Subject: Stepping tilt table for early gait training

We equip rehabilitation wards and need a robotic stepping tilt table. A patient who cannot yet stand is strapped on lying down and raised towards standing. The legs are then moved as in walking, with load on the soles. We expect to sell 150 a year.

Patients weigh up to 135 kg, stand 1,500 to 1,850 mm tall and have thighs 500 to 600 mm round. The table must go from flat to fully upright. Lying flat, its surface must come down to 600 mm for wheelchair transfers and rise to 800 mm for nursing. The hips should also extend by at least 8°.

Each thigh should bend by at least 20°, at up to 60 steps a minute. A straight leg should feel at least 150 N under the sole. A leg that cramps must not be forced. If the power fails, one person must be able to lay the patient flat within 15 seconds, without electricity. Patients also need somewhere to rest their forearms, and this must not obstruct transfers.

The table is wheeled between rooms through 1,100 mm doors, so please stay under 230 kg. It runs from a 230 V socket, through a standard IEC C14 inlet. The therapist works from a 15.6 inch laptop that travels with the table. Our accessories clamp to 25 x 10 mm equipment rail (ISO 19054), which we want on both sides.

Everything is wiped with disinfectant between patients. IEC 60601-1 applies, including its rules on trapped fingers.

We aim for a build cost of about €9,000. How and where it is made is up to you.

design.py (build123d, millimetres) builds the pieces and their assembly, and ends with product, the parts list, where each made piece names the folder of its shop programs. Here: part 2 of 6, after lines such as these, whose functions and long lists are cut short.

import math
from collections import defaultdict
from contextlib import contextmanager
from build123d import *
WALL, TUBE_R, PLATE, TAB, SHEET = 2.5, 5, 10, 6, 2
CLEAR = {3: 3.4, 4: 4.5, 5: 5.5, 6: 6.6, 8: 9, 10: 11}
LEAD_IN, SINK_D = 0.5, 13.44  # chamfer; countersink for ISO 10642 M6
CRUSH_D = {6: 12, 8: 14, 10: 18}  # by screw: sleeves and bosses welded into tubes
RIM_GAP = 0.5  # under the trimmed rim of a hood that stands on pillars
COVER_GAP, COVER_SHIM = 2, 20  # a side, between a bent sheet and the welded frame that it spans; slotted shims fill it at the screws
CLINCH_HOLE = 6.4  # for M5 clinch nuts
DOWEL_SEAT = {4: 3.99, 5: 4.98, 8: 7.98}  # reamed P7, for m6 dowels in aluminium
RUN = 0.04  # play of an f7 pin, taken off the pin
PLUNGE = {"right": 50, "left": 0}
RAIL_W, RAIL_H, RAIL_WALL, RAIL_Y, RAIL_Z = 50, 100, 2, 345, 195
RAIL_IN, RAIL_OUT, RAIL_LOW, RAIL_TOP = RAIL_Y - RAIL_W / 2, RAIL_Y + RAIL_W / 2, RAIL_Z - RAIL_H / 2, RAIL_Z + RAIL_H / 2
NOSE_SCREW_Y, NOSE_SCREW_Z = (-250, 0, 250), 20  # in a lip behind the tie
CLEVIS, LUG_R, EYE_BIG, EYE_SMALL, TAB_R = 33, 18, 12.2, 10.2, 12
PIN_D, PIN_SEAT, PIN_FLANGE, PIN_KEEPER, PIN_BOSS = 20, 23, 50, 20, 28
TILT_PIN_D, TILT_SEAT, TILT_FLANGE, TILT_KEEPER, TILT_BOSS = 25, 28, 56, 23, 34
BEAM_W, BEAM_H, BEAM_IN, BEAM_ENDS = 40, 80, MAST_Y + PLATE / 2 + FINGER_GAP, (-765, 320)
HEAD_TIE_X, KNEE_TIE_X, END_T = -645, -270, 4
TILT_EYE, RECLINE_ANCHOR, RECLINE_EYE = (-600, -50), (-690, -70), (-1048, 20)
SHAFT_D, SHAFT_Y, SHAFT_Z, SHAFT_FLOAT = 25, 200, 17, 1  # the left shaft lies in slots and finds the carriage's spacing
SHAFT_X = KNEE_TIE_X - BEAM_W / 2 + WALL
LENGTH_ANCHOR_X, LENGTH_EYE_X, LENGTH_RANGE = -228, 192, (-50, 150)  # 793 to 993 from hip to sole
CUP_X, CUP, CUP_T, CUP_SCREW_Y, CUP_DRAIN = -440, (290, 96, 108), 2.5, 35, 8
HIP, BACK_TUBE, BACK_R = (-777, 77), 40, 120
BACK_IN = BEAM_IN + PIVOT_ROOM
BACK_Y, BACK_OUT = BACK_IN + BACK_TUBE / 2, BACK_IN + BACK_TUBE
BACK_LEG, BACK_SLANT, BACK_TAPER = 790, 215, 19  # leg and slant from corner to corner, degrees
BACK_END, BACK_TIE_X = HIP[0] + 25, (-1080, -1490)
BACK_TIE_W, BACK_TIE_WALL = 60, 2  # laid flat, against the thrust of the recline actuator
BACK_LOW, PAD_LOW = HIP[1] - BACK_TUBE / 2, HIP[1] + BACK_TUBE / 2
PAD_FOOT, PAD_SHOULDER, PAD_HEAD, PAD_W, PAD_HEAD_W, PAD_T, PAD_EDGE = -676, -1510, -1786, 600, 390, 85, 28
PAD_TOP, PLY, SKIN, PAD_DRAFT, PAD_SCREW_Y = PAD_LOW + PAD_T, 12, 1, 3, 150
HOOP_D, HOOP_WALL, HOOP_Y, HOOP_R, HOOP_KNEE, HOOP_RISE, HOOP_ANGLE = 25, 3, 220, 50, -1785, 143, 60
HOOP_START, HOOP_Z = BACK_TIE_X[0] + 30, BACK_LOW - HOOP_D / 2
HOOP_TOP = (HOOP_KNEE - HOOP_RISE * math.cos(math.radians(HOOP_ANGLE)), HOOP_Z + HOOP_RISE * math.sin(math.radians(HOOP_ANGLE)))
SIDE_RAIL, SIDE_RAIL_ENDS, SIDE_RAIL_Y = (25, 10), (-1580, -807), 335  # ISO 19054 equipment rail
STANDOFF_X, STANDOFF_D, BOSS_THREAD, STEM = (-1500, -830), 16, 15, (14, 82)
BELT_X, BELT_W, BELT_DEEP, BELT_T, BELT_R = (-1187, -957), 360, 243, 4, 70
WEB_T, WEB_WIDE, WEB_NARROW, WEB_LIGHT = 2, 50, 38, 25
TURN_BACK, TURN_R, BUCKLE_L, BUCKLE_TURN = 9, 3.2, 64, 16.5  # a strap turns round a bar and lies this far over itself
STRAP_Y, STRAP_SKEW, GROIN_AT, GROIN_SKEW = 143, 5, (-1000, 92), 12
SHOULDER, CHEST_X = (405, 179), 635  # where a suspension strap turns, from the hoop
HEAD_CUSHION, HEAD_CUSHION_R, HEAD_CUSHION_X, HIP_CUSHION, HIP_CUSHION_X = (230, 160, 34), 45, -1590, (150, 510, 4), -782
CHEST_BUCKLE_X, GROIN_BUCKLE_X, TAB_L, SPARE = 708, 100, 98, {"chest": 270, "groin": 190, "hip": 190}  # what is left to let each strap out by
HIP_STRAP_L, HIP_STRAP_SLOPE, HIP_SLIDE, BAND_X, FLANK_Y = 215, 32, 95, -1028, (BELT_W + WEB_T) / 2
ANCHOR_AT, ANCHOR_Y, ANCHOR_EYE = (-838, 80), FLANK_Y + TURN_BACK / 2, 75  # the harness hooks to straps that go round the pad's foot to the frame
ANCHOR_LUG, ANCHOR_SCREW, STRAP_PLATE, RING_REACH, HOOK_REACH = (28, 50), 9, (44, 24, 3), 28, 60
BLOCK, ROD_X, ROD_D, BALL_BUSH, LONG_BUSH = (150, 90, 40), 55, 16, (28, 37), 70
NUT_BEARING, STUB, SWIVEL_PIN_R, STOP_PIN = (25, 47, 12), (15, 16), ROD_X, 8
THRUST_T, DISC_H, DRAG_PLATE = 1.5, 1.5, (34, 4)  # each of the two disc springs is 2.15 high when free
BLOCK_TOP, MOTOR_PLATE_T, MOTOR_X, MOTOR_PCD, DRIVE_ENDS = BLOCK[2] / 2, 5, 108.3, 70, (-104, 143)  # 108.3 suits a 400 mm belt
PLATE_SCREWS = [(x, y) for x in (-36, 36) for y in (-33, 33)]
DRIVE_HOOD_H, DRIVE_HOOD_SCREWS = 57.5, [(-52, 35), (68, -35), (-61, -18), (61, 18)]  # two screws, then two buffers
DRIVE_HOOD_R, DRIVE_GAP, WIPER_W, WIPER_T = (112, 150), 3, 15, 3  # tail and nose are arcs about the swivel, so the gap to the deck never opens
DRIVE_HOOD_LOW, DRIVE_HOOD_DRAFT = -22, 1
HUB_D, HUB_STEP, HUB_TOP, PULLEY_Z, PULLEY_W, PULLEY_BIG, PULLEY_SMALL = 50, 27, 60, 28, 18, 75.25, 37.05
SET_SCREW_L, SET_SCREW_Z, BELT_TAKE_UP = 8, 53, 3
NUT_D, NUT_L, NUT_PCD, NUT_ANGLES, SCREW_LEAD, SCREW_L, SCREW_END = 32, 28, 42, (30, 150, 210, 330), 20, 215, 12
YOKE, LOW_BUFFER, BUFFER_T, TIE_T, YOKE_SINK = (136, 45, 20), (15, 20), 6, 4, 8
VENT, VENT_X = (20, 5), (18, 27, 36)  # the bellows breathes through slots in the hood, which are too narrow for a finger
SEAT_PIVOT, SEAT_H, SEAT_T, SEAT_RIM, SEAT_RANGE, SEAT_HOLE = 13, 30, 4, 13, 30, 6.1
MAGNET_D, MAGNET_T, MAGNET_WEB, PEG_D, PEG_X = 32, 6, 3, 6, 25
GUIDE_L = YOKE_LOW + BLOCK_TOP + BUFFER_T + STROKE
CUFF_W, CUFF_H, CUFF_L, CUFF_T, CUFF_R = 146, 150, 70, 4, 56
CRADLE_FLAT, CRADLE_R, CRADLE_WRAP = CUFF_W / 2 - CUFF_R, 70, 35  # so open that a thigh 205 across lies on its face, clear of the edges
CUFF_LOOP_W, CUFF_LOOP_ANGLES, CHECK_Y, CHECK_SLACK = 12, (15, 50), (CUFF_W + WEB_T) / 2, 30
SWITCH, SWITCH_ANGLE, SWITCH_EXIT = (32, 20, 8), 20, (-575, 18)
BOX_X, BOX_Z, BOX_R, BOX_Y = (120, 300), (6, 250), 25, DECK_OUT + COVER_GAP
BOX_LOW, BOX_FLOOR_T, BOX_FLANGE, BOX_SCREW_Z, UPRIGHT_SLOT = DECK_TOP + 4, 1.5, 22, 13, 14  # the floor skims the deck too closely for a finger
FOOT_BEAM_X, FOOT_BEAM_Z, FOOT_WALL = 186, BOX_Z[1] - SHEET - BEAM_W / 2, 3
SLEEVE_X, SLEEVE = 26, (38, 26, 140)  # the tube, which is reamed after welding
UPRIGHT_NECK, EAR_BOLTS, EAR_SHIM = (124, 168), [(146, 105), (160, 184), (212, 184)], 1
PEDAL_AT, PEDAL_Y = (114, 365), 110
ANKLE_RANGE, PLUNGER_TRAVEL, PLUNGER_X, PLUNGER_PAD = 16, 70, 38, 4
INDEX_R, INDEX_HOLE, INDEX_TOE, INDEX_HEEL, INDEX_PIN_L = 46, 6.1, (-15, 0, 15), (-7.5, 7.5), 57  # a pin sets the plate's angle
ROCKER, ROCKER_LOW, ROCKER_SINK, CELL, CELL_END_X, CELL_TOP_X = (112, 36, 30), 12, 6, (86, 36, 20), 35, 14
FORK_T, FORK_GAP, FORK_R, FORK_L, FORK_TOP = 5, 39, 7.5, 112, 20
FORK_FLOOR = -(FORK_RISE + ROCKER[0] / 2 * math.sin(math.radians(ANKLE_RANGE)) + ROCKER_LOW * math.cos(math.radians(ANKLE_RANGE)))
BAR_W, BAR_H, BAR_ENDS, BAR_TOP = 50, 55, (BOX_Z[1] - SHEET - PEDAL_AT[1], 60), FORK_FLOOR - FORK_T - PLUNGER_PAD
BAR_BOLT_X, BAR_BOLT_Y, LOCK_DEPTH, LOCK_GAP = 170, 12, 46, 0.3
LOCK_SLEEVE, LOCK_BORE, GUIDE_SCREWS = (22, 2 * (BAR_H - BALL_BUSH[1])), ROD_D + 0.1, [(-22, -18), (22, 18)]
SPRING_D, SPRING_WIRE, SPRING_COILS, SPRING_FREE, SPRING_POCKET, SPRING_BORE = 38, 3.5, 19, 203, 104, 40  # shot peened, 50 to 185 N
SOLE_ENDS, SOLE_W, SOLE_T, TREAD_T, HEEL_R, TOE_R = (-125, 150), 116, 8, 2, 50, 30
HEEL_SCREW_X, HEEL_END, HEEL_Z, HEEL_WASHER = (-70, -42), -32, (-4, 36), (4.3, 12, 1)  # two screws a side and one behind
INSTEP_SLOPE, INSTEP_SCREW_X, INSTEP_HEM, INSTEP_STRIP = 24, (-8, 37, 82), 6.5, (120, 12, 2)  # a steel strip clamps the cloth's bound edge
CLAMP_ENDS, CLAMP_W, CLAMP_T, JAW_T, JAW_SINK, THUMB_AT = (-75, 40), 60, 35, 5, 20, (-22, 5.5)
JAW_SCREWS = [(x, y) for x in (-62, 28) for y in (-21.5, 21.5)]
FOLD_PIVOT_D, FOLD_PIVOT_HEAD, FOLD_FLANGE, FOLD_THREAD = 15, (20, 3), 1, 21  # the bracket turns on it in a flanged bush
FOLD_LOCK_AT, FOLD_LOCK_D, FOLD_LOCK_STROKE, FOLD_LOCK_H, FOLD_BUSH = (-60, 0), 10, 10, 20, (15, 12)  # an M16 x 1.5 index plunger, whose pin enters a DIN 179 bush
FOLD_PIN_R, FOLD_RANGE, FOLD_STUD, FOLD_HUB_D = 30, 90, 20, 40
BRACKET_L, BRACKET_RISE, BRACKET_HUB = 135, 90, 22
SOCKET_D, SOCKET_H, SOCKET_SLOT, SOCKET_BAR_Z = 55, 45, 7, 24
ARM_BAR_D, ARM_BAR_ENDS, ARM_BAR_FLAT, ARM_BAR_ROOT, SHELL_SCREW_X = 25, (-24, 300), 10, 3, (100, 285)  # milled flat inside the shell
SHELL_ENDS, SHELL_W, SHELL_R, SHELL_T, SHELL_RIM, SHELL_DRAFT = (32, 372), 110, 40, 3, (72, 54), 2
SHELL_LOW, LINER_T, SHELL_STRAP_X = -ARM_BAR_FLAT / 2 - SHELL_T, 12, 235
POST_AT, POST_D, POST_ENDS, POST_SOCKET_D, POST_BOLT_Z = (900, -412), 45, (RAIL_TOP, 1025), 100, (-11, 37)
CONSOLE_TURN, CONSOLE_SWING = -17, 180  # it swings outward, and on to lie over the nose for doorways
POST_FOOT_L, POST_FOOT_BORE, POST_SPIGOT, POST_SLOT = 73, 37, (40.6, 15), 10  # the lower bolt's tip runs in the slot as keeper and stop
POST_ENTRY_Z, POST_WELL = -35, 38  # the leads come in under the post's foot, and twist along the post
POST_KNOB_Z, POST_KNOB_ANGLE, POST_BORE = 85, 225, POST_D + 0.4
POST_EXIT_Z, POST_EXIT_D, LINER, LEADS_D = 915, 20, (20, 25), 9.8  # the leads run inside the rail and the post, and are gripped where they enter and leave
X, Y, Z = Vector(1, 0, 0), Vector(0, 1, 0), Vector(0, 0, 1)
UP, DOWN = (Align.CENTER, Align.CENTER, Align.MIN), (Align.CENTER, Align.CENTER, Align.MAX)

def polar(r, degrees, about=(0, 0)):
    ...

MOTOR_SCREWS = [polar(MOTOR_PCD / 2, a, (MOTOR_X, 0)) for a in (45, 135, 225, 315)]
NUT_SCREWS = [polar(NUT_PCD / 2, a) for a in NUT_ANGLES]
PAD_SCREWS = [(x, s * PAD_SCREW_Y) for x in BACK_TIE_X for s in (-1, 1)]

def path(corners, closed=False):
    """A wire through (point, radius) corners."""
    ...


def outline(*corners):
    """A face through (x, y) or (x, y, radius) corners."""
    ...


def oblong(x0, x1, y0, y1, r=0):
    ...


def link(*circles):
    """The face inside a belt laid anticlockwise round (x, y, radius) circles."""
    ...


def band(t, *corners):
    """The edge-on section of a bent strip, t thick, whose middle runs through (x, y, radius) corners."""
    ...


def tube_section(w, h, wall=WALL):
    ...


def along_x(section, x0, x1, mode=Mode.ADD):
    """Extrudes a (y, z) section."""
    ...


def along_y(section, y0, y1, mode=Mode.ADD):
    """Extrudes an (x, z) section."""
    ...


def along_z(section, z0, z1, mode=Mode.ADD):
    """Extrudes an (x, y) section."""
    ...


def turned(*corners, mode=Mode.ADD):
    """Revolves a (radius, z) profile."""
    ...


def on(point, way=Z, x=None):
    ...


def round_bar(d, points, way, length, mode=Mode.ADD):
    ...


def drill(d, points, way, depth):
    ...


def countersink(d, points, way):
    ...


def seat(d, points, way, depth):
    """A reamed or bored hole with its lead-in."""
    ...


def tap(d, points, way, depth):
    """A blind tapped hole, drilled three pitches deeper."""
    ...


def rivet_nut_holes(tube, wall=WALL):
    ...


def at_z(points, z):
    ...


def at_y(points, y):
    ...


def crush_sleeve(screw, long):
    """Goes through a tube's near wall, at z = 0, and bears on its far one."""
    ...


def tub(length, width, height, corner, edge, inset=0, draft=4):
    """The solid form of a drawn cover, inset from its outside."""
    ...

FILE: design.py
def ground_rod(d, long, both_ends):
    r = (d - 0.02) / 2
    with BuildPart() as rod:
        turned((0, 0), (r - LEAD_IN, 0), (r, LEAD_IN), (r, long - LEAD_IN), (r - LEAD_IN, long), (0, long))
        tap(8, [(0, 0, 0)], Z, 20)
        if both_ends:
            tap(8, [(0, 0, long)], -Z, 20)
    return rod.part


def make_carriage_shaft():
    return ground_rod(SHAFT_D, BEAM_ENDS[1] + END_T + 1 - SHAFT_X, False)


# ================================================================ Back section
def back_corners():
    shoulder = (BACK_END - BACK_LEG, BACK_Y)
    head = polar(BACK_SLANT, 180 + BACK_TAPER, shoulder)
    half = [((BACK_END, BACK_Y, 0), 0), ((*shoulder, 0), BACK_R), ((*head, 0), BACK_R)]
    return half + [((x, -y, z), r) for (x, y, z), r in half[::-1]]


def make_back_frame():
    section = tube_section(BACK_TUBE, BACK_TUBE)
    with BuildPart() as frame:
        sweep(Plane((BACK_END, BACK_Y, 0), x_dir=Y, z_dir=-X) * section, path(back_corners()))
        for s in (-1, 1):
            drill(PIN_D, [(HIP[0], s * BACK_OUT, 0)], Y * -s, BACK_TUBE)
            drill(CRUSH_D[6] + 0.2, [(x, s * BACK_OUT, 0) for x in STANDOFF_X], Y * -s, WALL)
        rivet_nut_holes("Back frame")
    return frame.part


def make_back_tie():
    with BuildPart() as tie:
        along_y(tube_section(BACK_TIE_W, BACK_TUBE, BACK_TIE_WALL), -BACK_IN, BACK_IN)
        drill(CLEAR[6], [(0, s * PAD_SCREW_Y, BACK_TUBE / 2) for s in (-1, 1)], -Z, BACK_TIE_WALL)
        drill(CRUSH_D[6] + 0.2, [(0, s * y, -BACK_TUBE / 2) for s in (-1, 1) for y in (PAD_SCREW_Y, HOOP_Y)], Z, BACK_TIE_WALL)  # for the pad screws' heads and the hoop's bosses
    return tie.part


def make_frame_boss():
    with BuildPart() as boss:
        Cylinder(CRUSH_D[6] / 2, BACK_TUBE - WALL, align=DOWN)
        tap(6, [(0, 0, 0)], -Z, BOSS_THREAD)
    return boss.part


def make_back_tab():
    """Welded across the underside and the front of the back tie."""
    (x, z), face = RECLINE_EYE, BACK_TIE_X[0] + BACK_TIE_W / 2
    tail = face - BACK_TIE_W
    with BuildPart() as tab:
        along_z(outline((tail, BACK_LOW), (tail, BACK_LOW - 12, 5), (x - 8, z - TAB_R, TAB_R), (x + TAB_R, z - TAB_R, TAB_R), (x + TAB_R, BACK_LOW, 20),
                        (face + 8, PAD_LOW - 6, 4), (face, PAD_LOW - 6), (face, BACK_LOW, 3)), 0, TAB)
        drill(EYE_SMALL, [RECLINE_EYE], Z, TAB)
    return tab.part


ANCHOR_SCREWS = [(-ANCHOR_SCREW, 0), (ANCHOR_SCREW, 0)]


def make_harness_lug():
    """Welded flat to the back frame; its origin lies where the strap is screwed on"""
    (tip, root), end, reach = (w / 2 for w in ANCHOR_LUG), -STRAP_PLATE[0] / 2, BACK_IN - ANCHOR_Y
    with BuildPart() as lug:
        along_z(outline((-tip, end, 4), (tip, end, 4), (root, reach), (-root, reach)), 0, TAB)
        drill(6, [(y, x) for x, y in ANCHOR_SCREWS], Z, TAB)
    return lug.part


def make_strap_plate():
    long, wide, t = STRAP_PLATE
    with BuildPart() as plate:
        along_z(oblong(-long / 2, long / 2, -wide / 2, wide / 2, 3), 0, t)
        drill(CLEAR[6], ANCHOR_SCREWS, Z, t)
    return plate.part


def pad_outline(inset):
    slope = math.atan2((PAD_W - PAD_HEAD_W) / 2, PAD_SHOULDER - PAD_HEAD)
    half = [(PAD_FOOT - inset, PAD_W / 2 - inset, 45 - inset),
            (PAD_SHOULDER + inset * math.tan(slope / 2), PAD_W / 2 - inset, 300 - inset),
            (PAD_HEAD + inset, PAD_HEAD_W / 2 - inset * math.tan(math.pi / 4 - slope / 2), 90 - inset)]
    return outline(*half, *[(x, -y, r) for x, y, r in half[::-1]])


def pad_form(inset):
    with BuildPart() as form:
        loft([pad_outline(inset), Pos(0, 0, PAD_T - inset) * pad_outline(inset + PAD_DRAFT * (1 - inset / PAD_T))], ruled=True)
        fillet(form.edges().group_by(Axis.Z)[-1], PAD_EDGE - inset)
    return form.part


def make_pad_board():
    with BuildPart() as board:
        along_z(pad_outline(SKIN + 0.5), 0, PLY)
        drill(7.5, PAD_SCREWS, Z, PLY)
        drill(20, at_z(PAD_SCREWS, PLY), -Z, 1.5)  # tee nuts lie flush
    return board.part


def make_pad_foam():
    form = pad_form(SKIN)
    with BuildPart() as foam:
        add(form)
        split(bisect_by=Plane.XY.offset(PLY))
    return foam.part


def make_pad_cover():
    outside, inside = pad_form(0), pad_form(SKIN)
    with BuildPart() as cover:
        add(outside)
        add(inside, mode=Mode.SUBTRACT)
    return cover.part


def cushion_form(inset):
    return tub(*HEAD_CUSHION, HEAD_CUSHION_R, 24, inset)


def make_head_cushion():
    form = cushion_form(SKIN)
    with BuildPart() as foam:
        add(form)
        split(bisect_by=Plane.XY.offset(SKIN))
    return foam.part


def make_cushion_cover():
    outside, inside = cushion_form(0), cushion_form(SKIN)
    with BuildPart() as cover:
        add(outside)
        add(inside, mode=Mode.SUBTRACT)
    return cover.part


def make_cushion_back():
    """Bonded into the cover all round"""
    inset = SKIN + 0.07
    x, y = (size / 2 - inset for size in HEAD_CUSHION[:2])
    with BuildPart() as back:
        along_z(oblong(-x, x, -y, y, HEAD_CUSHION_R - inset), 0, SKIN)
    return back.part


def make_hip_cushion():
    long, wide, t = HIP_CUSHION
    with BuildPart() as cushion:
        along_z(oblong(-long / 2, long / 2, -wide / 2, wide / 2, 15), 0, t)
    return cushion.part


def strap(width, *corners, t=WEB_T):
    with BuildPart() as web:
        along_y(band(t, *corners), -width / 2, width / 2)
    return web.part


def doubled(corners, spare, side=1):
    """The way of a strap that turns round an adjusting bar at its last corner, and lies `spare` back along itself."""
    points = [Vector(c[:2]) for c in corners[::-1]]
    ways, back = [(b - a).normalized() for a, b in zip(points, points[1:])], []
    for k, (p, way) in enumerate(zip(points, ways)):
        before, run = ways[max(k - 1, 0)], (points[k + 1] - p).length
        corner = p + (before + way).cross(Z) * (side * TURN_BACK / (1 + before.dot(way)))
        back.append((corner.X, corner.Y, corners[-1 - k][2] if k else TURN_R))
        if spare <= run:
            end = p + way * spare + way.cross(Z) * (side * TURN_BACK)
            return [*corners[:-1], (*corners[-1], TURN_R), *back, (end.X, end.Y)]
        spare -= run


def sewn_eye(at, long, slope=0):
    """The end of a strap that turns round a bar at `at`, and is box-stitched back on itself."""
    over = lambda along, up: polar(up, slope + 90, polar(along, slope, at))
    return [(*at, TURN_R), (*over(0, TURN_BACK), TURN_R), (*over(31, TURN_BACK), 4), (*over(40, WEB_T + 0.1), 4), over(long, WEB_T + 0.1)]


def wrapped(w, h, t, r):
    """The way of a band round the body, from its outer end until its inner one, the tongue, has passed under that and round the next corner."""
    y, low, high, r, under = (w - t) / 2, t / 2, h - t / 2, r - t / 2, t + 0.1
    return [(-11, high), (-y, high, r), (-y, low, r), (y, low, r), (y, high, r), (8, high, 3 * t), (-8, high - under, 3 * t), (under - y, high - under, r - under)]


def make_cushion_strap():
    """Hooks over the hoop, at whose middle it has its origin."""
    r, top = (HOOP_D + WEB_T) / 2, PAD_TOP + HEAD_CUSHION[2] + WEB_T / 2 - HOOP_TOP[1]
    return strap(WEB_WIDE, (35, -r), (-r, -r, r - 2), (-r, r, r - 2), (70, top, 40), (HEAD_CUSHION_X - 40 - HOOP_TOP[0], top))


def hoop_corners():
    half = [((HOOP_START, HOOP_Y, HOOP_Z), 0), ((HOOP_KNEE, HOOP_Y, HOOP_Z), HOOP_R), ((HOOP_TOP[0], HOOP_Y, HOOP_TOP[1]), HOOP_R)]
    return half + [((x, -y, z), r) for (x, y, z), r in half[::-1]]


def make_strap_hoop():
    with BuildPart() as hoop:
        with BuildSketch(Plane((HOOP_START, HOOP_Y, HOOP_Z), z_dir=-X)):
            Circle(HOOP_D / 2)
            Circle(HOOP_D / 2 - HOOP_WALL, mode=Mode.SUBTRACT)
        sweep(path=path(hoop_corners()))
        drill(CLEAR[6], [(x, s * HOOP_Y, HOOP_Z - HOOP_D / 2 - 1) for x in BACK_TIE_X for s in (-1, 1)], Z, HOOP_D + 2)
    return hoop.part


def make_side_rail():
    w, t = SIDE_RAIL
    with BuildPart() as rail:
        along_x(oblong(-w / 2, w / 2, 0, t, 1), *SIDE_RAIL_ENDS)
        drill(CLEAR[6], [(x, 0, t) for x in STANDOFF_X], -Z, t)
        countersink(SINK_D, [(x, 0, t) for x in STANDOFF_X], -Z)
    return rail.part


def make_rail_standoff():
    with BuildPart() as standoff:
        Cylinder(STANDOFF_D / 2, SIDE_RAIL_Y - BACK_OUT, align=UP)
        drill(CLEAR[6], [(0, 0)], Z, SIDE_RAIL_Y - BACK_OUT)
    return standoff.part


def make_knob_stem():
    """M10 at both ends."""
    r, long = STEM[0] / 2, STEM[1]
    end = [(0, -14), (4, -14), (5, -13), (5, -3), (3.9, -3), (3.9, 0), (r, 0)]
    with BuildPart() as stem:
        turned(*end, *[(x, long - z) for x, z in end[::-1]])
    return stem.part


def make_chest_belt():
    """Its outside is loop pile for the band's hooks, and the tongue lets it out from 1050 to 1360 round"""
    way = wrapped(BELT_W, BELT_DEEP, BELT_T, BELT_R)
    with BuildPart() as belt:
        along_x(band(BELT_T, *way, (way[-1][0], BELT_R)), *BELT_X)
    return belt.part


def make_belt_band():
    """Closes the belt across the chest."""
    z, r = BELT_DEEP + WEB_T / 2, BELT_R + WEB_T / 2
    with BuildPart() as web:
        along_x(band(WEB_T, (-FLANK_Y, z - r - 5), (-FLANK_Y, z, r), (FLANK_Y, z, r), (FLANK_Y, z - r - 5)), -WEB_WIDE / 2, WEB_WIDE / 2)
    return web.part


def make_belt_loop():
    half = [(WEB_WIDE / 2 + 2, 1.5 * WEB_T, 4), (WEB_WIDE / 2 + 8, WEB_T / 2, 4), (WEB_WIDE, WEB_T / 2)]
    return strap(20, *[(-c[0], *c[1:]) for c in half[::-1]], *half)


def suspension_strap(side):
    """From the belt's back over the hoop, where its origin lies, and over the shoulder to the chest buckle, where it is pulled to length."""
    back, front = (PAD_TOP + z + WEB_T / 2 - HOOP_TOP[1] for z in (BELT_T, BELT_DEEP))
    r, rise, skew = (HOOP_D + WEB_T) / 2, 22, -side * math.tan(math.radians(STRAP_SKEW))
    way = [(730, back), (80, back, 40), (18, -r, 14), (-r, -r, 12), (-r, r * math.tan(math.radians(45 - rise / 2)), 12), (*SHOULDER, 150), (CHEST_X, front, 150), (CHEST_BUCKLE_X - BUCKLE_TURN, front)]
    with BuildPart() as web:
        along_y(band(WEB_T, *doubled(way, SPARE["chest"])), -150, 150)
        along_z(band(WEB_WIDE, (-50, -50 * skew), (850, 850 * skew)), -200, 400, Mode.INTERSECT)
    return web.part


def make_suspension_strap_right():
    return suspension_strap(-1)


def make_suspension_strap_left():
    return suspension_strap(1)


GROIN_BENDS = [(165, BELT_DEEP + WEB_T / 2), (335, 190)]


def make_groin_strap():
    back, (upper, lower) = BELT_T + WEB_T / 2, GROIN_BENDS
    return strap(WEB_NARROW, *doubled([(15, back), (lower[0], back, 70), (*lower, 60), (*upper, 150), (GROIN_BUCKLE_X + BUCKLE_TURN, upper[1])], SPARE["groin"], -1))


def buckle_tab(width):
    """Holds a buckle, about whose middle it is drawn, to the belt."""
    return strap(width, (TAB_L, 0), *sewn_eye((BUCKLE_TURN, 0), TAB_L - BUCKLE_TURN - 1))


def make_chest_tab():
    return buckle_tab(WEB_WIDE)


def make_groin_tab():
    return buckle_tab(WEB_NARROW)


def make_hip_strap():
    """Its origin lies where it turns round the bar of its hook."""
    return strap(WEB_NARROW, *doubled([(-HIP_STRAP_L, 0), (0, 0)], SPARE["hip"]))


ANCHOR_R = PAD_EDGE + WEB_T / 2
ANCHOR_TURN = polar(-ANCHOR_EYE, -HIP_STRAP_SLOPE, polar(ANCHOR_R, 90 - HIP_STRAP_SLOPE, (PAD_FOOT - PAD_EDGE, PAD_TOP - PAD_EDGE)))


def make_anchor_strap():
    """From under its lug, round the pad's foot, to its ring; the webbing is coated, and wipes clean"""
    x, z, foot = ANCHOR_AT[0], ANCHOR_AT[1] - WEB_T / 2, PAD_FOOT + WEB_T / 2
    brow = ANCHOR_TURN[1] - (foot - ANCHOR_TURN[0]) * math.tan(math.radians(HIP_STRAP_SLOPE))
    way = [(x - 22, z), (x + 28, z, 20), (foot, PAD_LOW - 2.5, TURN_R), (foot, brow, ANCHOR_R), *sewn_eye(ANCHOR_TURN, ANCHOR_EYE, -HIP_STRAP_SLOPE)]
    with BuildPart() as web:
        along_y(band(WEB_T, *way), -WEB_NARROW / 2, WEB_NARROW / 2)
        drill(CLEAR[6], [(x, y, ANCHOR_AT[1]) for y, _ in ANCHOR_SCREWS], -Z, WEB_T)
    return web.part


def make_strap_tail():
    return strap(WEB_WIDE, (0, WEB_T / 2), (80, WEB_T / 2, 60), (140, 21, 60), (670, 21))


# ================================================================ Leg drives
def make_swivel_block():
    with BuildPart() as block:
        Box(*BLOCK)
        rods = [(s * ROD_X, 0, BLOCK_TOP) for s in (-1, 1)]
        seat(NUT_BEARING[1], [(0, 0, BLOCK_TOP)], -Z, 2 * NUT_BEARING[2])
        drill(41, [(0, 0, BLOCK_TOP)], -Z, BLOCK[2])
        seat(BALL_BUSH[0], rods, -Z, BALL_BUSH[1])
        drill(ROD_D + 2, rods, -Z, BLOCK[2])
        tap(5, at_z(PLATE_SCREWS, BLOCK_TOP), -Z, 10)
        drill(CLEAR[4], [(x, y, BLOCK_TOP) for x, y in DRIVE_HOOD_SCREWS if x < BLOCK[0] / 2], -Z, 3)
        for s in (-1, 1):
            tap(8, [(0, s * BLOCK[1] / 2, 0)], Y * -s, 14)
        drill(DOWEL_SEAT[STOP_PIN], [(-SWIVEL_PIN_R, -BLOCK[1] / 2, 0)], Y, BLOCK[1] / 2)
    return block.part


def make_motor_plate():
    """It is also the floor of the hood, which shuts the belt in."""
    with BuildPart() as plate:
        along_z(oblong(*DRIVE_ENDS, 3 - BLOCK[1] / 2, BLOCK[1] / 2 - 3, 10), 0, MOTOR_PLATE_T)
        drill(42, [(0, 0)], Z, MOTOR_PLATE_T)
        drill(BALL_BUSH[0] + 1, [(-ROD_X, 0), (ROD_X, 0)], Z, MOTOR_PLATE_T)
        for (x, y), d in [((MOTOR_X, 0), 50.4), *((p, CLEAR[5]) for p in MOTOR_SCREWS)]:  # 60 mm servo flange, 50 mm pilot; the slots tension the belt
            along_z(link((x - BELT_TAKE_UP / 2, y, d / 2), (x + BELT_TAKE_UP / 2, y, d / 2)), 0, MOTOR_PLATE_T, Mode.SUBTRACT)
        drill(CLEAR[5], PLATE_SCREWS, Z, MOTOR_PLATE_T)
        drill(4, DRIVE_HOOD_SCREWS, Z, MOTOR_PLATE_T)
    return plate.part


HUB_SEAT = BLOCK_TOP - 2 * NUT_BEARING[2]
HUB_OUTSIDE = [(11.5, HUB_SEAT - 9), (12.5, HUB_SEAT - 8), (12.5, HUB_SEAT), (11.4, HUB_SEAT), (11.4, HUB_SEAT + 3), (12.5, HUB_SEAT + 3), (12.5, BLOCK_TOP),
               (15.5, BLOCK_TOP), (15.5, HUB_STEP - 1), (27, HUB_STEP - 1), (27, PULLEY_Z), ((HUB_D - RUN) / 2, PULLEY_Z), ((HUB_D - RUN) / 2, HUB_TOP - LEAD_IN), (HUB_D / 2 - LEAD_IN, HUB_TOP)]
HUB_INSIDE = [(NUT_D / 2 + LEAD_IN, HUB_TOP), (NUT_D / 2, HUB_TOP - LEAD_IN), (NUT_D / 2, HUB_TOP - NUT_L - 0.5), (9, HUB_TOP - NUT_L - 0.5), (9, HUB_SEAT - 9)]


def make_nut_hub():
    with BuildPart() as hub:
        turned(*HUB_OUTSIDE, *HUB_INSIDE)
        tap(4, at_z(NUT_SCREWS, HUB_TOP), -Z, 8)
    return hub.part


DRIVE_HOOD_TOP = BLOCK_TOP + MOTOR_PLATE_T + DRIVE_HOOD_H


def drive_hood_form(inset):
    (tail, nose), top, lean = (r - inset for r in DRIVE_HOOD_R), DRIVE_HOOD_TOP - inset, math.tan(math.radians(DRIVE_HOOD_DRAFT))
    skirts = [(x + (z - DRIVE_HOOD_LOW) * lean, DRIVE_HOOD_LOW, x, z) for x, z in (polar(r, DRIVE_HOOD_DRAFT) for r in (tail, nose))]
    sides = [(BLOCK[1] / 2 - inset + (BLOCK_TOP - z) * lean, z) for z in (DRIVE_HOOD_LOW, top)]
    with BuildPart() as form:
        with BuildSketch(Plane.XZ):
            with BuildLine():
                for s, r, (foot, low, x, z) in zip((-1, 1), (tail, nose), skirts):
                    Polyline((0, low), (s * foot, low), (s * x, z))
                    arc = RadiusArc((s * x, z), (s * math.sqrt(r ** 2 - (top + 1) ** 2), top + 1), -s * r)
                    Line(arc @ 1, (0, top + 1))
            make_face()
        extrude(amount=BLOCK[1], both=True)
        along_x(outline(*sides, *[(-y, z) for y, z in sides[::-1]]), -2 * tail, 2 * nose, Mode.INTERSECT)
        fillet([e for e in form.edges() if e.center().Z > 5 or e.length < 30], 4 - inset)
    return form.part


def make_drive_hood():
    """Its skirts lie flush with the swivel block."""
    outside, inside, x = drive_hood_form(0), drive_hood_form(CUP_T), BLOCK[0] / 2 + RIM_GAP
    with BuildPart() as hood:
        add(outside)
        add(inside, mode=Mode.SUBTRACT)
        along_y(outline((-2 * x, -BLOCK[2]), (x + 1.5, -BLOCK[2]), (x, BLOCK_TOP + RIM_GAP), (-x, BLOCK_TOP + RIM_GAP), (-x - 0.5, 8), (-2 * x, 8)), -BLOCK[1], BLOCK[1], Mode.SUBTRACT)
        drill(CLEAR[4], at_z(DRIVE_HOOD_SCREWS, DRIVE_HOOD_TOP), -Z, CUP_T)
        drill(ROD_D + 1, [(x, 0, DRIVE_HOOD_TOP) for x in (-ROD_X, 0, ROD_X)], -Z, CUP_T)
        with BuildSketch(Plane.XY.offset(DRIVE_HOOD_TOP)):
            with Locations([(s * x, 0) for x in VENT_X for s in (-1, 1)]):
                SlotOverall(*VENT, rotation=90)
        extrude(amount=-CUP_T, mode=Mode.SUBTRACT)
    return hood.part


def make_guide_rod():
    return ground_rod(ROD_D, GUIDE_L, True)


def make_rod_tie():
    with BuildPart() as tie:
        along_z(link((-ROD_X, 0, 14), (ROD_X, 0, 14)), 0, TIE_T)
        drill(CLEAR[8], [(-ROD_X, 0), (ROD_X, 0)], Z, TIE_T)
    return tie.part


def make_end_buffer():
    with BuildPart() as buffer:
        Cylinder(14, BUFFER_T, align=UP)
        drill(ROD_D - 0.4, [(0, 0)], Z, BUFFER_T)
    return buffer.part


def make_cuff_yoke():
    with BuildPart() as yoke:
        Box(*YOKE, align=UP)
        seat(SCREW_END, [(0, 0)], Z, YOKE[2])
        drill(CLEAR[8], [(-ROD_X, 0), (ROD_X, 0)], Z, YOKE[2])
        drill(14, [(s * ROD_X, 0, YOKE[2]) for s in (-1, 1)], -Z, YOKE_SINK)
        drill(DOWEL_SEAT[4], [(0, -YOKE[1] / 2, 5)], Y, YOKE[1])
        for s in (-1, 1):
            tap(5, [(0, s * YOKE[1] / 2, SEAT_PIVOT)], Y * -s, 11)
    return yoke.part


def cradle_section(out):
    """The cradle's underside, grown by `out`."""
    y = CRADLE_FLAT + CRADLE_R + out
    return oblong(-y, y, SEAT_H - out, SEAT_H + CUFF_H, CRADLE_R + out)


def switch_place(s):
    """On a flat under a wing of the saddle."""
    y, z = polar(CRADLE_R + SEAT_T - 0.7, SWITCH_ANGLE - 90)
    return on((0, s * (CRADLE_FLAT + y), SEAT_H + CRADLE_R + z), Vector(0, s * y, z), X)

def make_cuff_seat():
    """A saddle for the cradle. It rocks astride the yoke, about its origin, until a bevelled edge lies on the yoke's top."""
    x, gap, top, floor = CUFF_L / 2, YOKE[1] / 2 + 0.1, SEAT_H + SEAT_RIM, SEAT_H - MAGNET_T
    keel, r = (0, (YOKE[2] - SEAT_PIVOT) / math.cos(math.radians(SEAT_RANGE))), MAGNET_D / 2 + 0.25
    ear, slot = CHECK_Y + TURN_BACK - WEB_T / 2, WEB_LIGHT / 2 + 1
    with BuildPart() as saddle:
        along_x(cradle_section(SEAT_T), -x, x)
        turned((0, floor - MAGNET_WEB), (r + 3, floor - MAGNET_WEB, 2), (r + 3.5, SEAT_H), (0, SEAT_H))
        for s in (-1, 1):
            along_x(outline((s * (gap + 0.5), -10), (s * (gap + 4.7), -10), (s * (gap + 5.2), SEAT_H), (s * gap, SEAT_H)), -x, x)
        along_y(outline((0, -13, 9), (x - 0.5, SEAT_H - 6), (x, top), (-x, top), (0.5 - x, SEAT_H - 6)), -CUFF_W, CUFF_W, Mode.INTERSECT)
        extrude(Pos(0, 0, top) * oblong(-slot - 7, slot + 7, -ear, ear, 4), SEAT_T, dir=-Z, taper=1)
        for s in (-1, 1):  # slots for the check straps
            extrude(Pos(0, s * (CHECK_Y - 1), top) * oblong(-slot, slot, -2, 2, 0.8), SEAT_T, dir=-Z, taper=-1, mode=Mode.SUBTRACT)
            with Locations(switch_place(s)):
                Box(2 * CUFF_L, SWITCH[1] + 2, SWITCH[2], align=UP, mode=Mode.SUBTRACT)
        along_y(outline(keel, polar(CUFF_L, 180 - SEAT_RANGE, keel), (0, -CUFF_L), polar(CUFF_L, SEAT_RANGE, keel)), -gap, gap, Mode.SUBTRACT)
        along_x(cradle_section(0), -x, x, Mode.SUBTRACT)
        turned((0, floor), (r, floor), (r + 0.2, SEAT_H), (0, SEAT_H), mode=Mode.SUBTRACT)
        drill(SEAT_HOLE, [(0, -YOKE[1], 0)], Y, 2 * YOKE[1])
        drill(CLEAR[6], [(0, 0)], Z, SEAT_H)
        round_bar(PEG_D, [(s * PEG_X, 0, SEAT_H) for s in (-1, 1)], Z, SHEET)
    return saddle.part


def make_stub_sleeve():
    r, long = (STUB[0] - RUN) / 2, STUB[1]
    with BuildPart() as stub:
        turned((4.1, 0), (r - LEAD_IN, 0), (r, LEAD_IN), (r, long), (4.1, long))
    return stub.part


def make_drag_plate():
    with BuildPart() as plate:
        Cylinder(DRAG_PLATE[0] / 2, DRAG_PLATE[1], align=UP)
        drill(CLEAR[8], [(0, 0)], Z, DRAG_PLATE[1])
    return plate.part


def make_cuff_cradle():
    r = CRADLE_R - SHEET / 2
    lead = r * math.tan(math.radians(CRADLE_WRAP / 2))
    corner = CRADLE_FLAT + lead
    tip = polar(lead + 5, CRADLE_WRAP, (corner, SHEET / 2))
    with BuildPart() as cradle:
        along_x(band(SHEET, (-tip[0], tip[1]), (-corner, SHEET / 2, r), (corner, SHEET / 2, r), tip), -CUFF_L / 2, CUFF_L / 2)
        drill(PEG_D + 0.5, [(-PEG_X, 0), (PEG_X, 0)], Z, SHEET)
    return cradle.part


def make_thigh_cuff():
    """Its outside is loop pile for the closure's hooks, and the tongue lets it out from 450 to 670 round"""
    way = wrapped(CUFF_W, CUFF_H, CUFF_T, CUFF_R)
    y, high, r = way[-1]
    with BuildPart() as cuff:
        along_x(band(CUFF_T, *way, (y, CUFF_H - high, r), (y + r + 5, CUFF_H - high)), -CUFF_L / 2, CUFF_L / 2)
    return cuff.part


def make_cuff_closure():
    y, z, r = (CUFF_W + WEB_T) / 2, CUFF_H + WEB_T / 2, CUFF_R + WEB_T / 2
    with BuildPart() as closure:
        along_x(band(WEB_T, (-y, z - r - 3), (-y, z, r), (y, z, r), (y, z - r - 3)), -WEB_WIDE / 2, WEB_WIDE / 2)
    return closure.part


def make_cuff_tail():
    return strap(WEB_WIDE, (-25, 1), (35, 1, 30), polar(255, -27, (35, 1)))


def make_cuff_loop():
    half = [(WEB_WIDE / 2 + 1, WEB_T + SKIN / 2, 2), (WEB_WIDE / 2 + 4, SKIN / 2, 2), (CUFF_L / 2, SKIN / 2)]
    return strap(CUFF_LOOP_W, *[(-c[0], *c[1:]) for c in half[::-1]], *half, t=SKIN)


def make_check_strap():
    """From the cuff's flank round an ear of the saddle, about whose pivot it is drawn"""
    top, low = SEAT_H + SHEET + CUFF_H - CUFF_R - 4, SEAT_H + SEAT_RIM - SEAT_T - CHECK_SLACK - WEB_T / 2
    with BuildPart() as web:
        along_x(band(WEB_T, *doubled([(CHECK_Y, top), (CHECK_Y, low)], top - low - 10)), -WEB_LIGHT / 2, WEB_LIGHT / 2)
    return web.part


# ================================================================ Foot unit
def make_carriage_sleeve():
    (d, _, long), r = SLEEVE, TILT_SEAT / 2
    end = [(r, LEAD_IN), (r + LEAD_IN, 0), (d / 2, 0)]
    with BuildPart() as sleeve:
        turned(*end, *[(x, long - z) for x, z in end[::-1]])
    return sleeve.part


def make_carriage_yoke():
    y, eye = SHAFT_Y - SLEEVE[0] / 2, LENGTH_EYE_X
    half = [(eye - TAB_R, TAB_R, TAB_R), (eye + 18, TAB_R, 3), (eye + 18, 35, 10), (66, y), (120, y), (eye + 65, 45, 40)]
    with BuildPart() as yoke:
        along_z(outline(*half, *[(c[0], -c[1], *c[2:]) for c in half[::-1]]), 0, TAB)
        drill(EYE_SMALL, [(eye, 0)], Z, TAB)
    return yoke.part


def make_carriage_upright():
    (x0, x1), low, top = UPRIGHT_NECK, SHAFT_Z + SLEEVE[0] / 2, FOOT_BEAM_Z - BEAM_W / 2 - 8
    heel, toe = SLEEVE_X + 44, SLEEVE_X + SLEEVE[2] - 6
    with BuildPart() as upright:
        along_z(outline((heel, low), (toe, low), (x1, low + 12, 10), (x1, 105, 30), (228, 172, 15), (228, top, 12), (146, top, 12), (x0, 110, 30), (x0, 64, 12), (heel, low + 10, 5)), 0, PLATE)
        drill(10, EAR_BOLTS, Z, PLATE)
    return upright.part


def make_foot_beam():
    bolts = [(BAR_BOLT_X - FOOT_BEAM_X, s * PEDAL_Y + y) for s in (-1, 1) for y in (-BAR_BOLT_Y, BAR_BOLT_Y)]
    with BuildPart() as beam:
        along_y(tube_section(BEAM_H, BEAM_W, FOOT_WALL), -BOX_Y, BOX_Y)
        drill(CLEAR[10], at_z(bolts, BEAM_W / 2), -Z, FOOT_WALL)
        drill(CRUSH_D[10] + 0.2, at_z(bolts, -BEAM_W / 2), Z, FOOT_WALL)
        rivet_nut_holes("Foot beam", FOOT_WALL)
    return beam.part


def make_foot_beam_sleeve():
    return crush_sleeve(10, BEAM_W - FOOT_WALL)


def make_foot_beam_ear():
    top = FOOT_BEAM_Z - BEAM_W / 2
    with BuildPart() as ear:
        along_z(outline((FOOT_BEAM_X - 36, top), (126, 108, 16), (150, 76, 16), (230, 178, 16), (FOOT_BEAM_X + 36, top)), 0, TAB)
        drill(CLEAR[10], EAR_BOLTS, Z, TAB)
    return ear.part


def make_foot_box_cheek():
    with BuildPart() as cheek:
        along_z(oblong(*BOX_X, *BOX_Z, BOX_R), 0, SHEET)
    return cheek.part


def make_foot_box_wrap():
    x0, x1, top, low, r = BOX_X[0] + SHEET / 2, BOX_X[1] - SHEET / 2, BOX_Z[1] - SHEET / 2, BOX_LOW, BOX_R - SHEET / 2
    bar = PEDAL_AT[0] - BAR_TOP
    with BuildPart() as wrap:
        along_y(band(SHEET, (x0, low), (x0, top, r), (x1, top, r), (x1, low)), 0.5 - BOX_Y, BOX_Y - 0.5)
        for s in (-1, 1):
            along_z(oblong(bar - 1, bar + BAR_H + 1, s * PEDAL_Y - BAR_W / 2 - 1, s * PEDAL_Y + BAR_W / 2 + 1, 1), top - 2, top + 2, Mode.SUBTRACT)
        drill(CLEAR[5], [(FOOT_BEAM_X, y, BOX_Z[1]) for y in NOSE_SCREW_Y], -Z, SHEET)
        drill(CLEAR[5], box_screws(BOX_X[0]), X, BOX_X[1] - BOX_X[0])
    return wrap.part


def box_screws(x):
    return [(x, y, BOX_LOW + BOX_SCREW_Z) for y in NOSE_SCREW_Y]


def make_foot_box_floor():
    """Shuts the box where it runs out beyond the deck's end, so that no opening closes there"""
    t, half = BOX_FLOOR_T, UPRIGHT_SLOT / 2
    x0, x1, z, rim = BOX_X[0] + SHEET + t / 2, BOX_X[1] - SHEET - t / 2, BOX_LOW + t / 2, BOX_LOW + BOX_FLANGE
    with BuildPart() as floor:
        along_y(band(t, (x0, rim), (x0, z, 1.5 * t), (x1, z, 1.5 * t), (x1, rim)), COVER_GAP - BOX_Y, BOX_Y - COVER_GAP)
        for y in (-SHAFT_Y, SHAFT_Y):
            along_z(oblong(BOX_X[0] - 10, UPRIGHT_NECK[1] + 3, y - half, y + half, 2), BOX_LOW, rim, Mode.SUBTRACT)
        drill(CLINCH_HOLE, box_screws(BOX_X[0]), X, BOX_X[1] - BOX_X[0])
    return floor.part


PLUNGER_RODS = [(-PLUNGER_X, 0), (PLUNGER_X, 0)]


def make_foot_bar():
    """Its top at z = 0; the lock screw goes in from either side."""
    with BuildPart() as bar:
        along_x(oblong(-BAR_W / 2, BAR_W / 2, -BAR_H, 0), *BAR_ENDS)
        seat(BALL_BUSH[0], PLUNGER_RODS, -Z, BALL_BUSH[1])
        drill(LOCK_SLEEVE[0], PLUNGER_RODS, -Z, BAR_H)
        seat(SPRING_BORE, [(0, 0)], -Z, BAR_H)
        drill(8, [(PLUNGER_X, -BAR_W / 2, -LOCK_DEPTH)], Y, BAR_W)
        tap(6, at_z(GUIDE_SCREWS, -BAR_H), Z, 18)
        tap(10, [(BAR_ENDS[0], s * BAR_BOLT_Y, PEDAL_AT[0] - BAR_TOP - BAR_BOLT_X) for s in (-1, 1)], X, 24)
    return bar.part


def make_guide_block():
    """Holds the lower ball bushes and the spring's foot under the foot bar; its underside at z = 0."""
    with BuildPart() as block:
        Box(2 * BAR_ENDS[1], BAR_W, BAR_H, align=UP)
        seat(BALL_BUSH[0], PLUNGER_RODS, Z, BALL_BUSH[1])
        drill(LOCK_SLEEVE[0], PLUNGER_RODS, Z, BAR_H)
        seat(SPRING_BORE, [(0, 0, BAR_H)], -Z, SPRING_POCKET - BAR_H)
        drill(CLEAR[6], [*GUIDE_SCREWS, (0, 0)], Z, BAR_H)  # the middle one drains the pocket
    return block.part


def make_lock_sleeve():
    """Centres the guide block on the bar, and backs the rod against the lock screw, which spares the balls"""
    r, bore, long = (LOCK_SLEEVE[0] - RUN) / 2, LOCK_BORE / 2, LOCK_SLEEVE[1]
    with BuildPart() as sleeve:
        turned((bore, 0), (r - LEAD_IN, 0), (r, -LEAD_IN), (r, LEAD_IN - long), (r - LEAD_IN, -long), (bore, -long))
        drill(CLEAR[8], [(0, -r, BALL_BUSH[1] - LOCK_DEPTH)], Y, 2 * r)
    return sleeve.part


def make_plunger_pad():
    with BuildPart() as pad:
        along_z(oblong(1 - BAR_ENDS[1], BAR_ENDS[1] - 1, 1 - BAR_W / 2, BAR_W / 2 - 1, 4), 0, PLUNGER_PAD)
        drill(ROD_D + 1, PLUNGER_RODS, Z, PLUNGER_PAD)
        drill(SPRING_BORE + 1, [(0, 0)], Z, PLUNGER_PAD)
    return pad.part


def make_spring_pilot():
    with BuildPart() as pilot:
        Cylinder(SPRING_D / 2 - SPRING_WIRE - 0.5, TAB, align=UP)
        drill(CLEAR[5], [(0, 0)], Z, TAB)
    return pilot.part


def make_plunger_rod():
    return ground_rod(ROD_D, PLUNGER_PAD + 2 * BAR_H + PLUNGER_TRAVEL + BUFFER_T, True)


def foot_spring_length(side):
    return SPRING_POCKET + PLUNGER_PAD + PLUNGE[side]


def foot_spring(side):
    """The room that the coil takes"""
    with BuildPart() as spring:
        Cylinder(SPRING_D / 2, foot_spring_length(side), align=UP)
        drill(SPRING_D - 2 * SPRING_WIRE, [(0, 0)], Z, foot_spring_length(side))
    return spring.part


def make_foot_spring_right():
    return foot_spring("right")


def make_foot_spring_left():
    return foot_spring("left")


def index_hole(angle):
    """Where the pin goes through the fork to hold the plate at this angle."""
    return polar(INDEX_R if angle in INDEX_TOE else -INDEX_R, -angle)


def make_ankle_fork():
    y, z, r, side = (FORK_GAP + FORK_T) / 2, FORK_FLOOR - FORK_T / 2, FORK_R + FORK_T / 2, FORK_GAP / 2 + FORK_T
    with BuildPart() as fork:
        along_x(band(FORK_T, (-y, FORK_TOP), (-y, z, r), (y, z, r), (y, FORK_TOP)), -FORK_L / 2, FORK_L / 2)
        fillet(fork.edges().filter_by(Axis.Y).group_by(Axis.Z)[-1], 10)
        drill(CLEAR[8], at_z(PLUNGER_RODS, FORK_FLOOR), -Z, FORK_T)
        drill(5, [(0, 0, FORK_FLOOR)], -Z, FORK_T)
        drill(12, [(0, -side, 0)], Y, 2 * side)
        drill(INDEX_HOLE, at_y([index_hole(a) for a in INDEX_TOE + INDEX_HEEL], -side), Y, 2 * side)
    return fork.part


def make_ankle_rocker():
    with BuildPart() as rocker:
        with Locations((0, 0, -ROCKER_LOW)):
            Box(*ROCKER, align=UP)
        drill(14, [(0, -ROCKER[1] / 2, 0)], Y, ROCKER[1])
        drill(INDEX_HOLE, [(s * INDEX_R, -ROCKER[1] / 2, 0) for s in (-1, 1)], Y, ROCKER[1])
        drill(CLEAR[6], [(s * CELL_END_X, 0, -ROCKER_LOW) for s in (-1, 1)], Z, ROCKER[2])
        drill(24, at_z(PLUNGER_RODS, -ROCKER_LOW), Z, ROCKER_SINK)  # room for its own screw and for the head of the plunger's
    return rocker.part


def sole_outline(inset=0):
    heel, toe, y = SOLE_ENDS[0] + inset, SOLE_ENDS[1] - inset, SOLE_W / 2 - inset
    return outline((heel, -y, HEEL_R - inset), (toe, -y, TOE_R - inset), (toe, y, TOE_R - inset), (heel, y, HEEL_R - inset))


def make_footplate():
    with BuildPart() as plate:
        along_z(sole_outline(), 0, SOLE_T)
        screws = [(s * CELL_TOP_X, 0, SOLE_T) for s in (-1, 1)]
        drill(CLEAR[6], screws, -Z, SOLE_T)
        countersink(SINK_D, screws, -Z)
        for s in (-1, 1):
            tap(4, [(x, s * SOLE_W / 2, SOLE_T / 2) for x in HEEL_SCREW_X + INSTEP_SCREW_X], Y * -s, 10)
        tap(4, [(SOLE_ENDS[0], 0, SOLE_T / 2)], X, 10)
    return plate.part


def make_foot_tread():
    with BuildPart() as tread:
        along_z(sole_outline(1), 0, TREAD_T)
    return tread.part


def make_heel_holder():
    x, y, r = SOLE_ENDS[0] - SHEET / 2, (SOLE_W + SHEET) / 2, HEEL_R + SHEET / 2
    with BuildPart() as holder:
        along_z(band(SHEET, (HEEL_END, -y), (x, -y, r), (x, y, r), (HEEL_END, y)), *HEEL_Z)
        drill(CLEAR[4], [(at, -SOLE_W, SOLE_T / 2) for at in HEEL_SCREW_X], Y, 2 * SOLE_W)
        drill(CLEAR[4], [(SOLE_ENDS[0], 0, SOLE_T / 2)], -X, SHEET)
    return holder.part


INSTEP_Y, INSTEP_H, INSTEP_R = (SOLE_W + WEB_T) / 2, 88, 42


def instep(*corners):
    """Part of an arch that slopes down toward the toes; its origin lies under the ankle."""
    arch = Plane(origin=(0, 0, 0), x_dir=Y, z_dir=(math.cos(math.radians(INSTEP_SLOPE)), 0, -math.sin(math.radians(INSTEP_SLOPE))))
    with BuildPart() as cloth:
        extrude(arch.offset(-25) * band(WEB_T, *corners), 115, dir=arch.z_dir)
        split(bisect_by=Plane.XY.offset(-INSTEP_HEM))
        drill(CLEAR[4], [(x, -SOLE_W, SOLE_T / 2) for x in INSTEP_SCREW_X], Y, 2 * SOLE_W)
    return cloth.part


def make_instep_strap():
    return instep((-INSTEP_Y, -30), (-INSTEP_Y, INSTEP_H, INSTEP_R), (INSTEP_Y - INSTEP_R - WEB_T, INSTEP_H))


def make_instep_flap():
    """Opens for the foot, and closes over the instep strap with hook and loop, to suit the shoe."""
    y, top, r = INSTEP_Y + WEB_T, INSTEP_H + WEB_T, INSTEP_R + WEB_T
    return instep((INSTEP_Y, -30), (INSTEP_Y, top, r), (-y, top, r), (-y, top - r - 2))


def make_instep_strip():
    long, wide, t = INSTEP_STRIP
    with BuildPart() as strip:
        along_z(oblong(-long / 2, long / 2, -wide / 2, wide / 2, 4), 0, t)
        drill(CLEAR[4], [(x - INSTEP_SCREW_X[1], 0) for x in INSTEP_SCREW_X], Z, t)
    return strip.part


# ================================================================ Arm supports
RAIL_GROOVE = (SIDE_RAIL[0] + 0.2, SIDE_RAIL[1] + 0.2)
FOLD_PIVOT_Z = RAIL_GROOVE[1] + FOLD_PIVOT_HEAD[1] + 0.3


def rail_clamp(side):
    with BuildPart() as clamp:
        along_x(oblong(-CLAMP_W / 2, CLAMP_W / 2, 0, CLAMP_T), *CLAMP_ENDS)
        along_x(oblong(-RAIL_GROOVE[0] / 2, RAIL_GROOVE[0] / 2, 0, RAIL_GROOVE[1]), *CLAMP_ENDS, Mode.SUBTRACT)
        drill(FOLD_PIVOT_D, [(0, 0)], Z, CLAMP_T)
        drill(FOLD_PIVOT_HEAD[0] + 2, [(0, 0)], Z, FOLD_PIVOT_Z)
        seat(FOLD_BUSH[0], [(*FOLD_LOCK_AT, CLAMP_T)], -Z, CLAMP_T)
        drill(DOWEL_SEAT[STOP_PIN], [(FOLD_PIN_R, 0, CLAMP_T)], -Z, CLAMP_T)
        drill(CLEAR[5], at_z(JAW_SCREWS, CLAMP_T), -Z, CLAMP_T)
        drill(10, at_z(JAW_SCREWS, CLAMP_T), -Z, JAW_SINK)
        drill(6, at_y([THUMB_AT], side * CLAMP_W / 2), Y * -side, CLAMP_W / 2)  # thumb screw behind the rail
    return clamp.part


def make_rail_clamp_right():
    return rail_clamp(-1)


def make_rail_clamp_left():
    return rail_clamp(1)


def fold_pivot_profile():
    """From the tip, which ends just inside the bracket, to the head; the seat is 0.04 tight in the clamp."""
    r, tight, step = (FOLD_PIVOT_D - RUN) / 2, (FOLD_PIVOT_D + 0.04) / 2, CLAMP_T - FOLD_PIVOT_Z
    tip = step + FOLD_FLANGE + PLATE - 0.6
    return [(r - LEAD_IN, tip), (r, tip - LEAD_IN), (r, step), (tight, step - 1), (tight, 0), (FOLD_PIVOT_HEAD[0] / 2, 0)]


def make_fold_pivot():
    (head, t), profile = FOLD_PIVOT_HEAD, fold_pivot_profile()
    with BuildPart() as pivot:
        turned((0, profile[0][1]), *profile, (head / 2, -t), (0, -t))
        tap(8, [(0, 0, profile[0][1])], -Z, FOLD_THREAD)
    return pivot.part


def make_clamp_jaw():
    with BuildPart() as jaw:
        along_z(oblong(*CLAMP_ENDS, -CLAMP_W / 2, CLAMP_W / 2, 3), -JAW_T, 0)
        drill(5, JAW_SCREWS, -Z, JAW_T)
    return jaw.part


def make_arm_bracket():
    """x toward the feet, y away from the table; the stop pin runs in the open quarter."""
    top, tip, pin, horn = -BRACKET_RISE, BRACKET_L + 26, -STOP_PIN / 2, FOLD_PIN_R + 6
    with BuildPart() as bracket:
        along_z(outline((horn, -BRACKET_HUB, 12), (horn, pin, 2), (pin, pin), (pin, horn, 2), (top + 40, horn, 15), (top + 24, tip, 12), (top, tip, 2), (top, -BRACKET_HUB, 20)), 0, PLATE)
        Cylinder(FOLD_HUB_D / 2, PLATE, align=UP)
        drill(FOLD_PIVOT_D + 2, [(0, 0)], Z, PLATE)
        drill(16, [FOLD_LOCK_AT], Z, PLATE)
        tap(5, [(top, BRACKET_L, PLATE / 2)], X, 16)
    return bracket.part


def make_arm_socket():
    r = SOCKET_D / 2
    with BuildPart() as socket:
        turned((0, 0), (r - 1, 0), (r, 1), (r, SOCKET_H - 2), (r - 2, SOCKET_H), (0, SOCKET_H))
        Box(SOCKET_D + 2, PLATE + 0.2, SOCKET_SLOT, align=UP, mode=Mode.SUBTRACT)
        drill(ARM_BAR_D, [(-r, 0, SOCKET_BAR_Z)], X, SOCKET_D)
        drill(CLEAR[5], [(0, 0, SOCKET_H)], -Z, SOCKET_H)
        drill(10, [(0, 0, SOCKET_H)], -Z, 6)
    return socket.part


def make_arm_bar():
    (x0, x1), r = ARM_BAR_ENDS, ARM_BAR_D / 2
    with BuildPart() as bar:
        round_bar(ARM_BAR_D - RUN, [(x0, 0, 0)], X, x1 - x0)
        chamfer(bar.edges().filter_by(GeomType.CIRCLE), LEAD_IN)
        for s in (-1, 1):
            along_y(oblong(SHELL_ENDS[0], x1 + r, s * ARM_BAR_FLAT / 2, s * ARM_BAR_D, ARM_BAR_ROOT), -r, r, Mode.SUBTRACT)
        drill(CLEAR[5], [(0, 0, -r)], Z, ARM_BAR_D)
        drill(5, [(x, 0, -r) for x in SHELL_SCREW_X], Z, ARM_BAR_D)
    return bar.part


SHELL_LEAN = math.tan(math.radians(SHELL_DRAFT))


def under_rim(lift=0):
    """The room below the shell's rim and behind its wrist end, seen from the side."""
    (x0, x1), (z0, z1), low = SHELL_ENDS, SHELL_RIM, SHELL_LOW - 25
    return outline((x0 - 25, low), (x1 + lift / 2, low), (x1 + lift / 2 - (z1 - low) * SHELL_LEAN, z1 + lift), (x0 - 25, z0 + lift))


def trough_side(inset, z):
    return SHELL_W / 2 - inset + (z - SHELL_RIM[1]) * SHELL_LEAN


def trough(inset):
    low, top, far = SHELL_LOW + inset, SHELL_RIM[0] + 10, SHELL_ENDS[1] + 2 * SHELL_R + 20
    plans = [Pos(0, 0, z) * oblong(SHELL_ENDS[0] + SHELL_W / 2 - y, far + y, -y, y, y - 8) for z in (low, top) for y in [trough_side(inset, z)]]
    with BuildPart() as form:
        loft(plans, ruled=True)
        fillet(form.edges().group_by(Axis.Z)[0], SHELL_R - inset)
    return form.part


def make_forearm_shell():
    outside, inside, r = trough(0), trough(SHELL_T), ARM_BAR_D / 2 + 0.5
    with BuildPart() as shell:
        add(outside)
        add(inside, mode=Mode.SUBTRACT)
        along_y(under_rim(), -SHELL_W, SHELL_W, Mode.INTERSECT)
        extrude(Pos(0, 0, SHELL_LOW) * oblong(SHELL_ENDS[0] + 8, SHELL_ENDS[0] + 48, -r, r, 1), 40, taper=-SHELL_DRAFT, mode=Mode.SUBTRACT)  # the arm bar enters
        drill(CLEAR[5], [(x, 0, SHELL_LOW) for x in SHELL_SCREW_X], Z, SHELL_T)
    return shell.part


def make_shell_liner():
    """It and the bar pad are sprayed with a polyurethane skin, and wipe clean"""
    inset = SHELL_T + LINER_T / 2
    low, r = SHELL_LOW + inset, SHELL_R - inset
    y, rim = trough_side(inset, low), trough_side(inset, SHELL_RIM[1])
    with BuildPart() as liner:
        along_x(band(LINER_T, (-rim, 100), (-y, low, r), (y, low, r), (rim, 100)), SHELL_ENDS[0] + 48, SHELL_ENDS[1] + 2)
        along_y(under_rim(12), -SHELL_W, SHELL_W, Mode.INTERSECT)
        along_z(oblong(0, ARM_BAR_ENDS[1] + 1, -ARM_BAR_D / 2 - 0.5, ARM_BAR_D / 2 + 0.5), SHELL_LOW, 10, Mode.SUBTRACT)
    return liner.part


def make_bar_pad():
    with BuildPart() as pad:
        along_z(oblong(SHELL_ENDS[0] + 48, ARM_BAR_ENDS[1], -ARM_BAR_D / 2, ARM_BAR_D / 2), 0, LINER_T - ARM_BAR_FLAT + 1)  # covers the arm bar
    return pad.part


def make_shell_strap():
    low, high, r = SHELL_LOW - WEB_T / 2, 104, SHELL_R + WEB_T / 2
    y, top = trough_side(-WEB_T / 2, low), trough_side(-WEB_T / 2, high)
    with BuildPart() as web:
        along_x(band(WEB_T, (-0.3, high), (-top, high, 32), (-y, low, r), (y, low, r), (top, high, 32), (0.3, high)), -WEB_NARROW / 2, WEB_NARROW / 2)
    return web.part


# ================================================================ Console
POST_FLAT = -RAIL_OUT - POST_AT[1]
POST_KNOB_WAY = Vector(polar(1, POST_KNOB_ANGLE))
POST_SLOT_Z, POST_SLOT_DEPTH = POST_BOLT_Z[0] - RAIL_H / 2, (POST_D + 8) / 2


def make_post_socket():
    r, bore, well, floor = POST_SOCKET_D / 2, POST_BORE / 2, POST_WELL / 2, RAIL_H - POST_FOOT_L
    with BuildPart() as socket:
        turned((well, 1), (well + 1, 0), (r - 2, 0), (r, 2), (r, RAIL_H - 2), (r - 2, RAIL_H), (bore + 1, RAIL_H), (bore, RAIL_H - 1), (bore, floor), (well, floor))
        along_z(oblong(-r, r, POST_FLAT, r + 1), 0, RAIL_H, Mode.SUBTRACT)
        drill(8, [(0, POST_FLAT, RAIL_H / 2 + z) for z in POST_BOLT_Z], -Y, POST_FLAT)
        drill(8, [POST_KNOB_WAY * r + Z * POST_KNOB_Z], -POST_KNOB_WAY, r - 15)
        drill(LINER[0] + 0.2, [(0, POST_FLAT, RAIL_H / 2 + POST_ENTRY_Z)], -Y, POST_FLAT)
    return socket.part


def make_post():
    with BuildPart() as post:
        Cylinder(POST_D / 2, POST_ENDS[1] - POST_ENDS[0], align=UP)
        drill(POST_D - 2 * SHEET, [(0, 0)], Z, POST_ENDS[1] - POST_ENDS[0])
        drill(POST_EXIT_D, [(0, 0, POST_EXIT_Z - POST_ENDS[0])], Vector(polar(1, CONSOLE_TURN - 90)), POST_D)
    return post.part


def make_post_foot():
    """Turns in the socket. The post stands on its shoulder, at z = 0, and their weld is ground flush"""
    r, bore, spigot, top = POST_D / 2, POST_FOOT_BORE / 2, POST_SPIGOT[0] / 2, POST_SPIGOT[1]
    with BuildPart() as foot:
        turned((bore, top), (spigot - LEAD_IN, top), (spigot, top - LEAD_IN), (spigot, 0), (r, 0), (r, 1 - POST_FOOT_L), (r - 1, -POST_FOOT_L), (bore + 1, -POST_FOOT_L), (bore, 1 - POST_FOOT_L))
        along_z(oblong(r - POST_SLOT_DEPTH, POST_D, -POST_D, POST_D), POST_SLOT_Z - POST_SLOT / 2, POST_SLOT_Z + POST_SLOT / 2, Mode.SUBTRACT)
    return foot.part
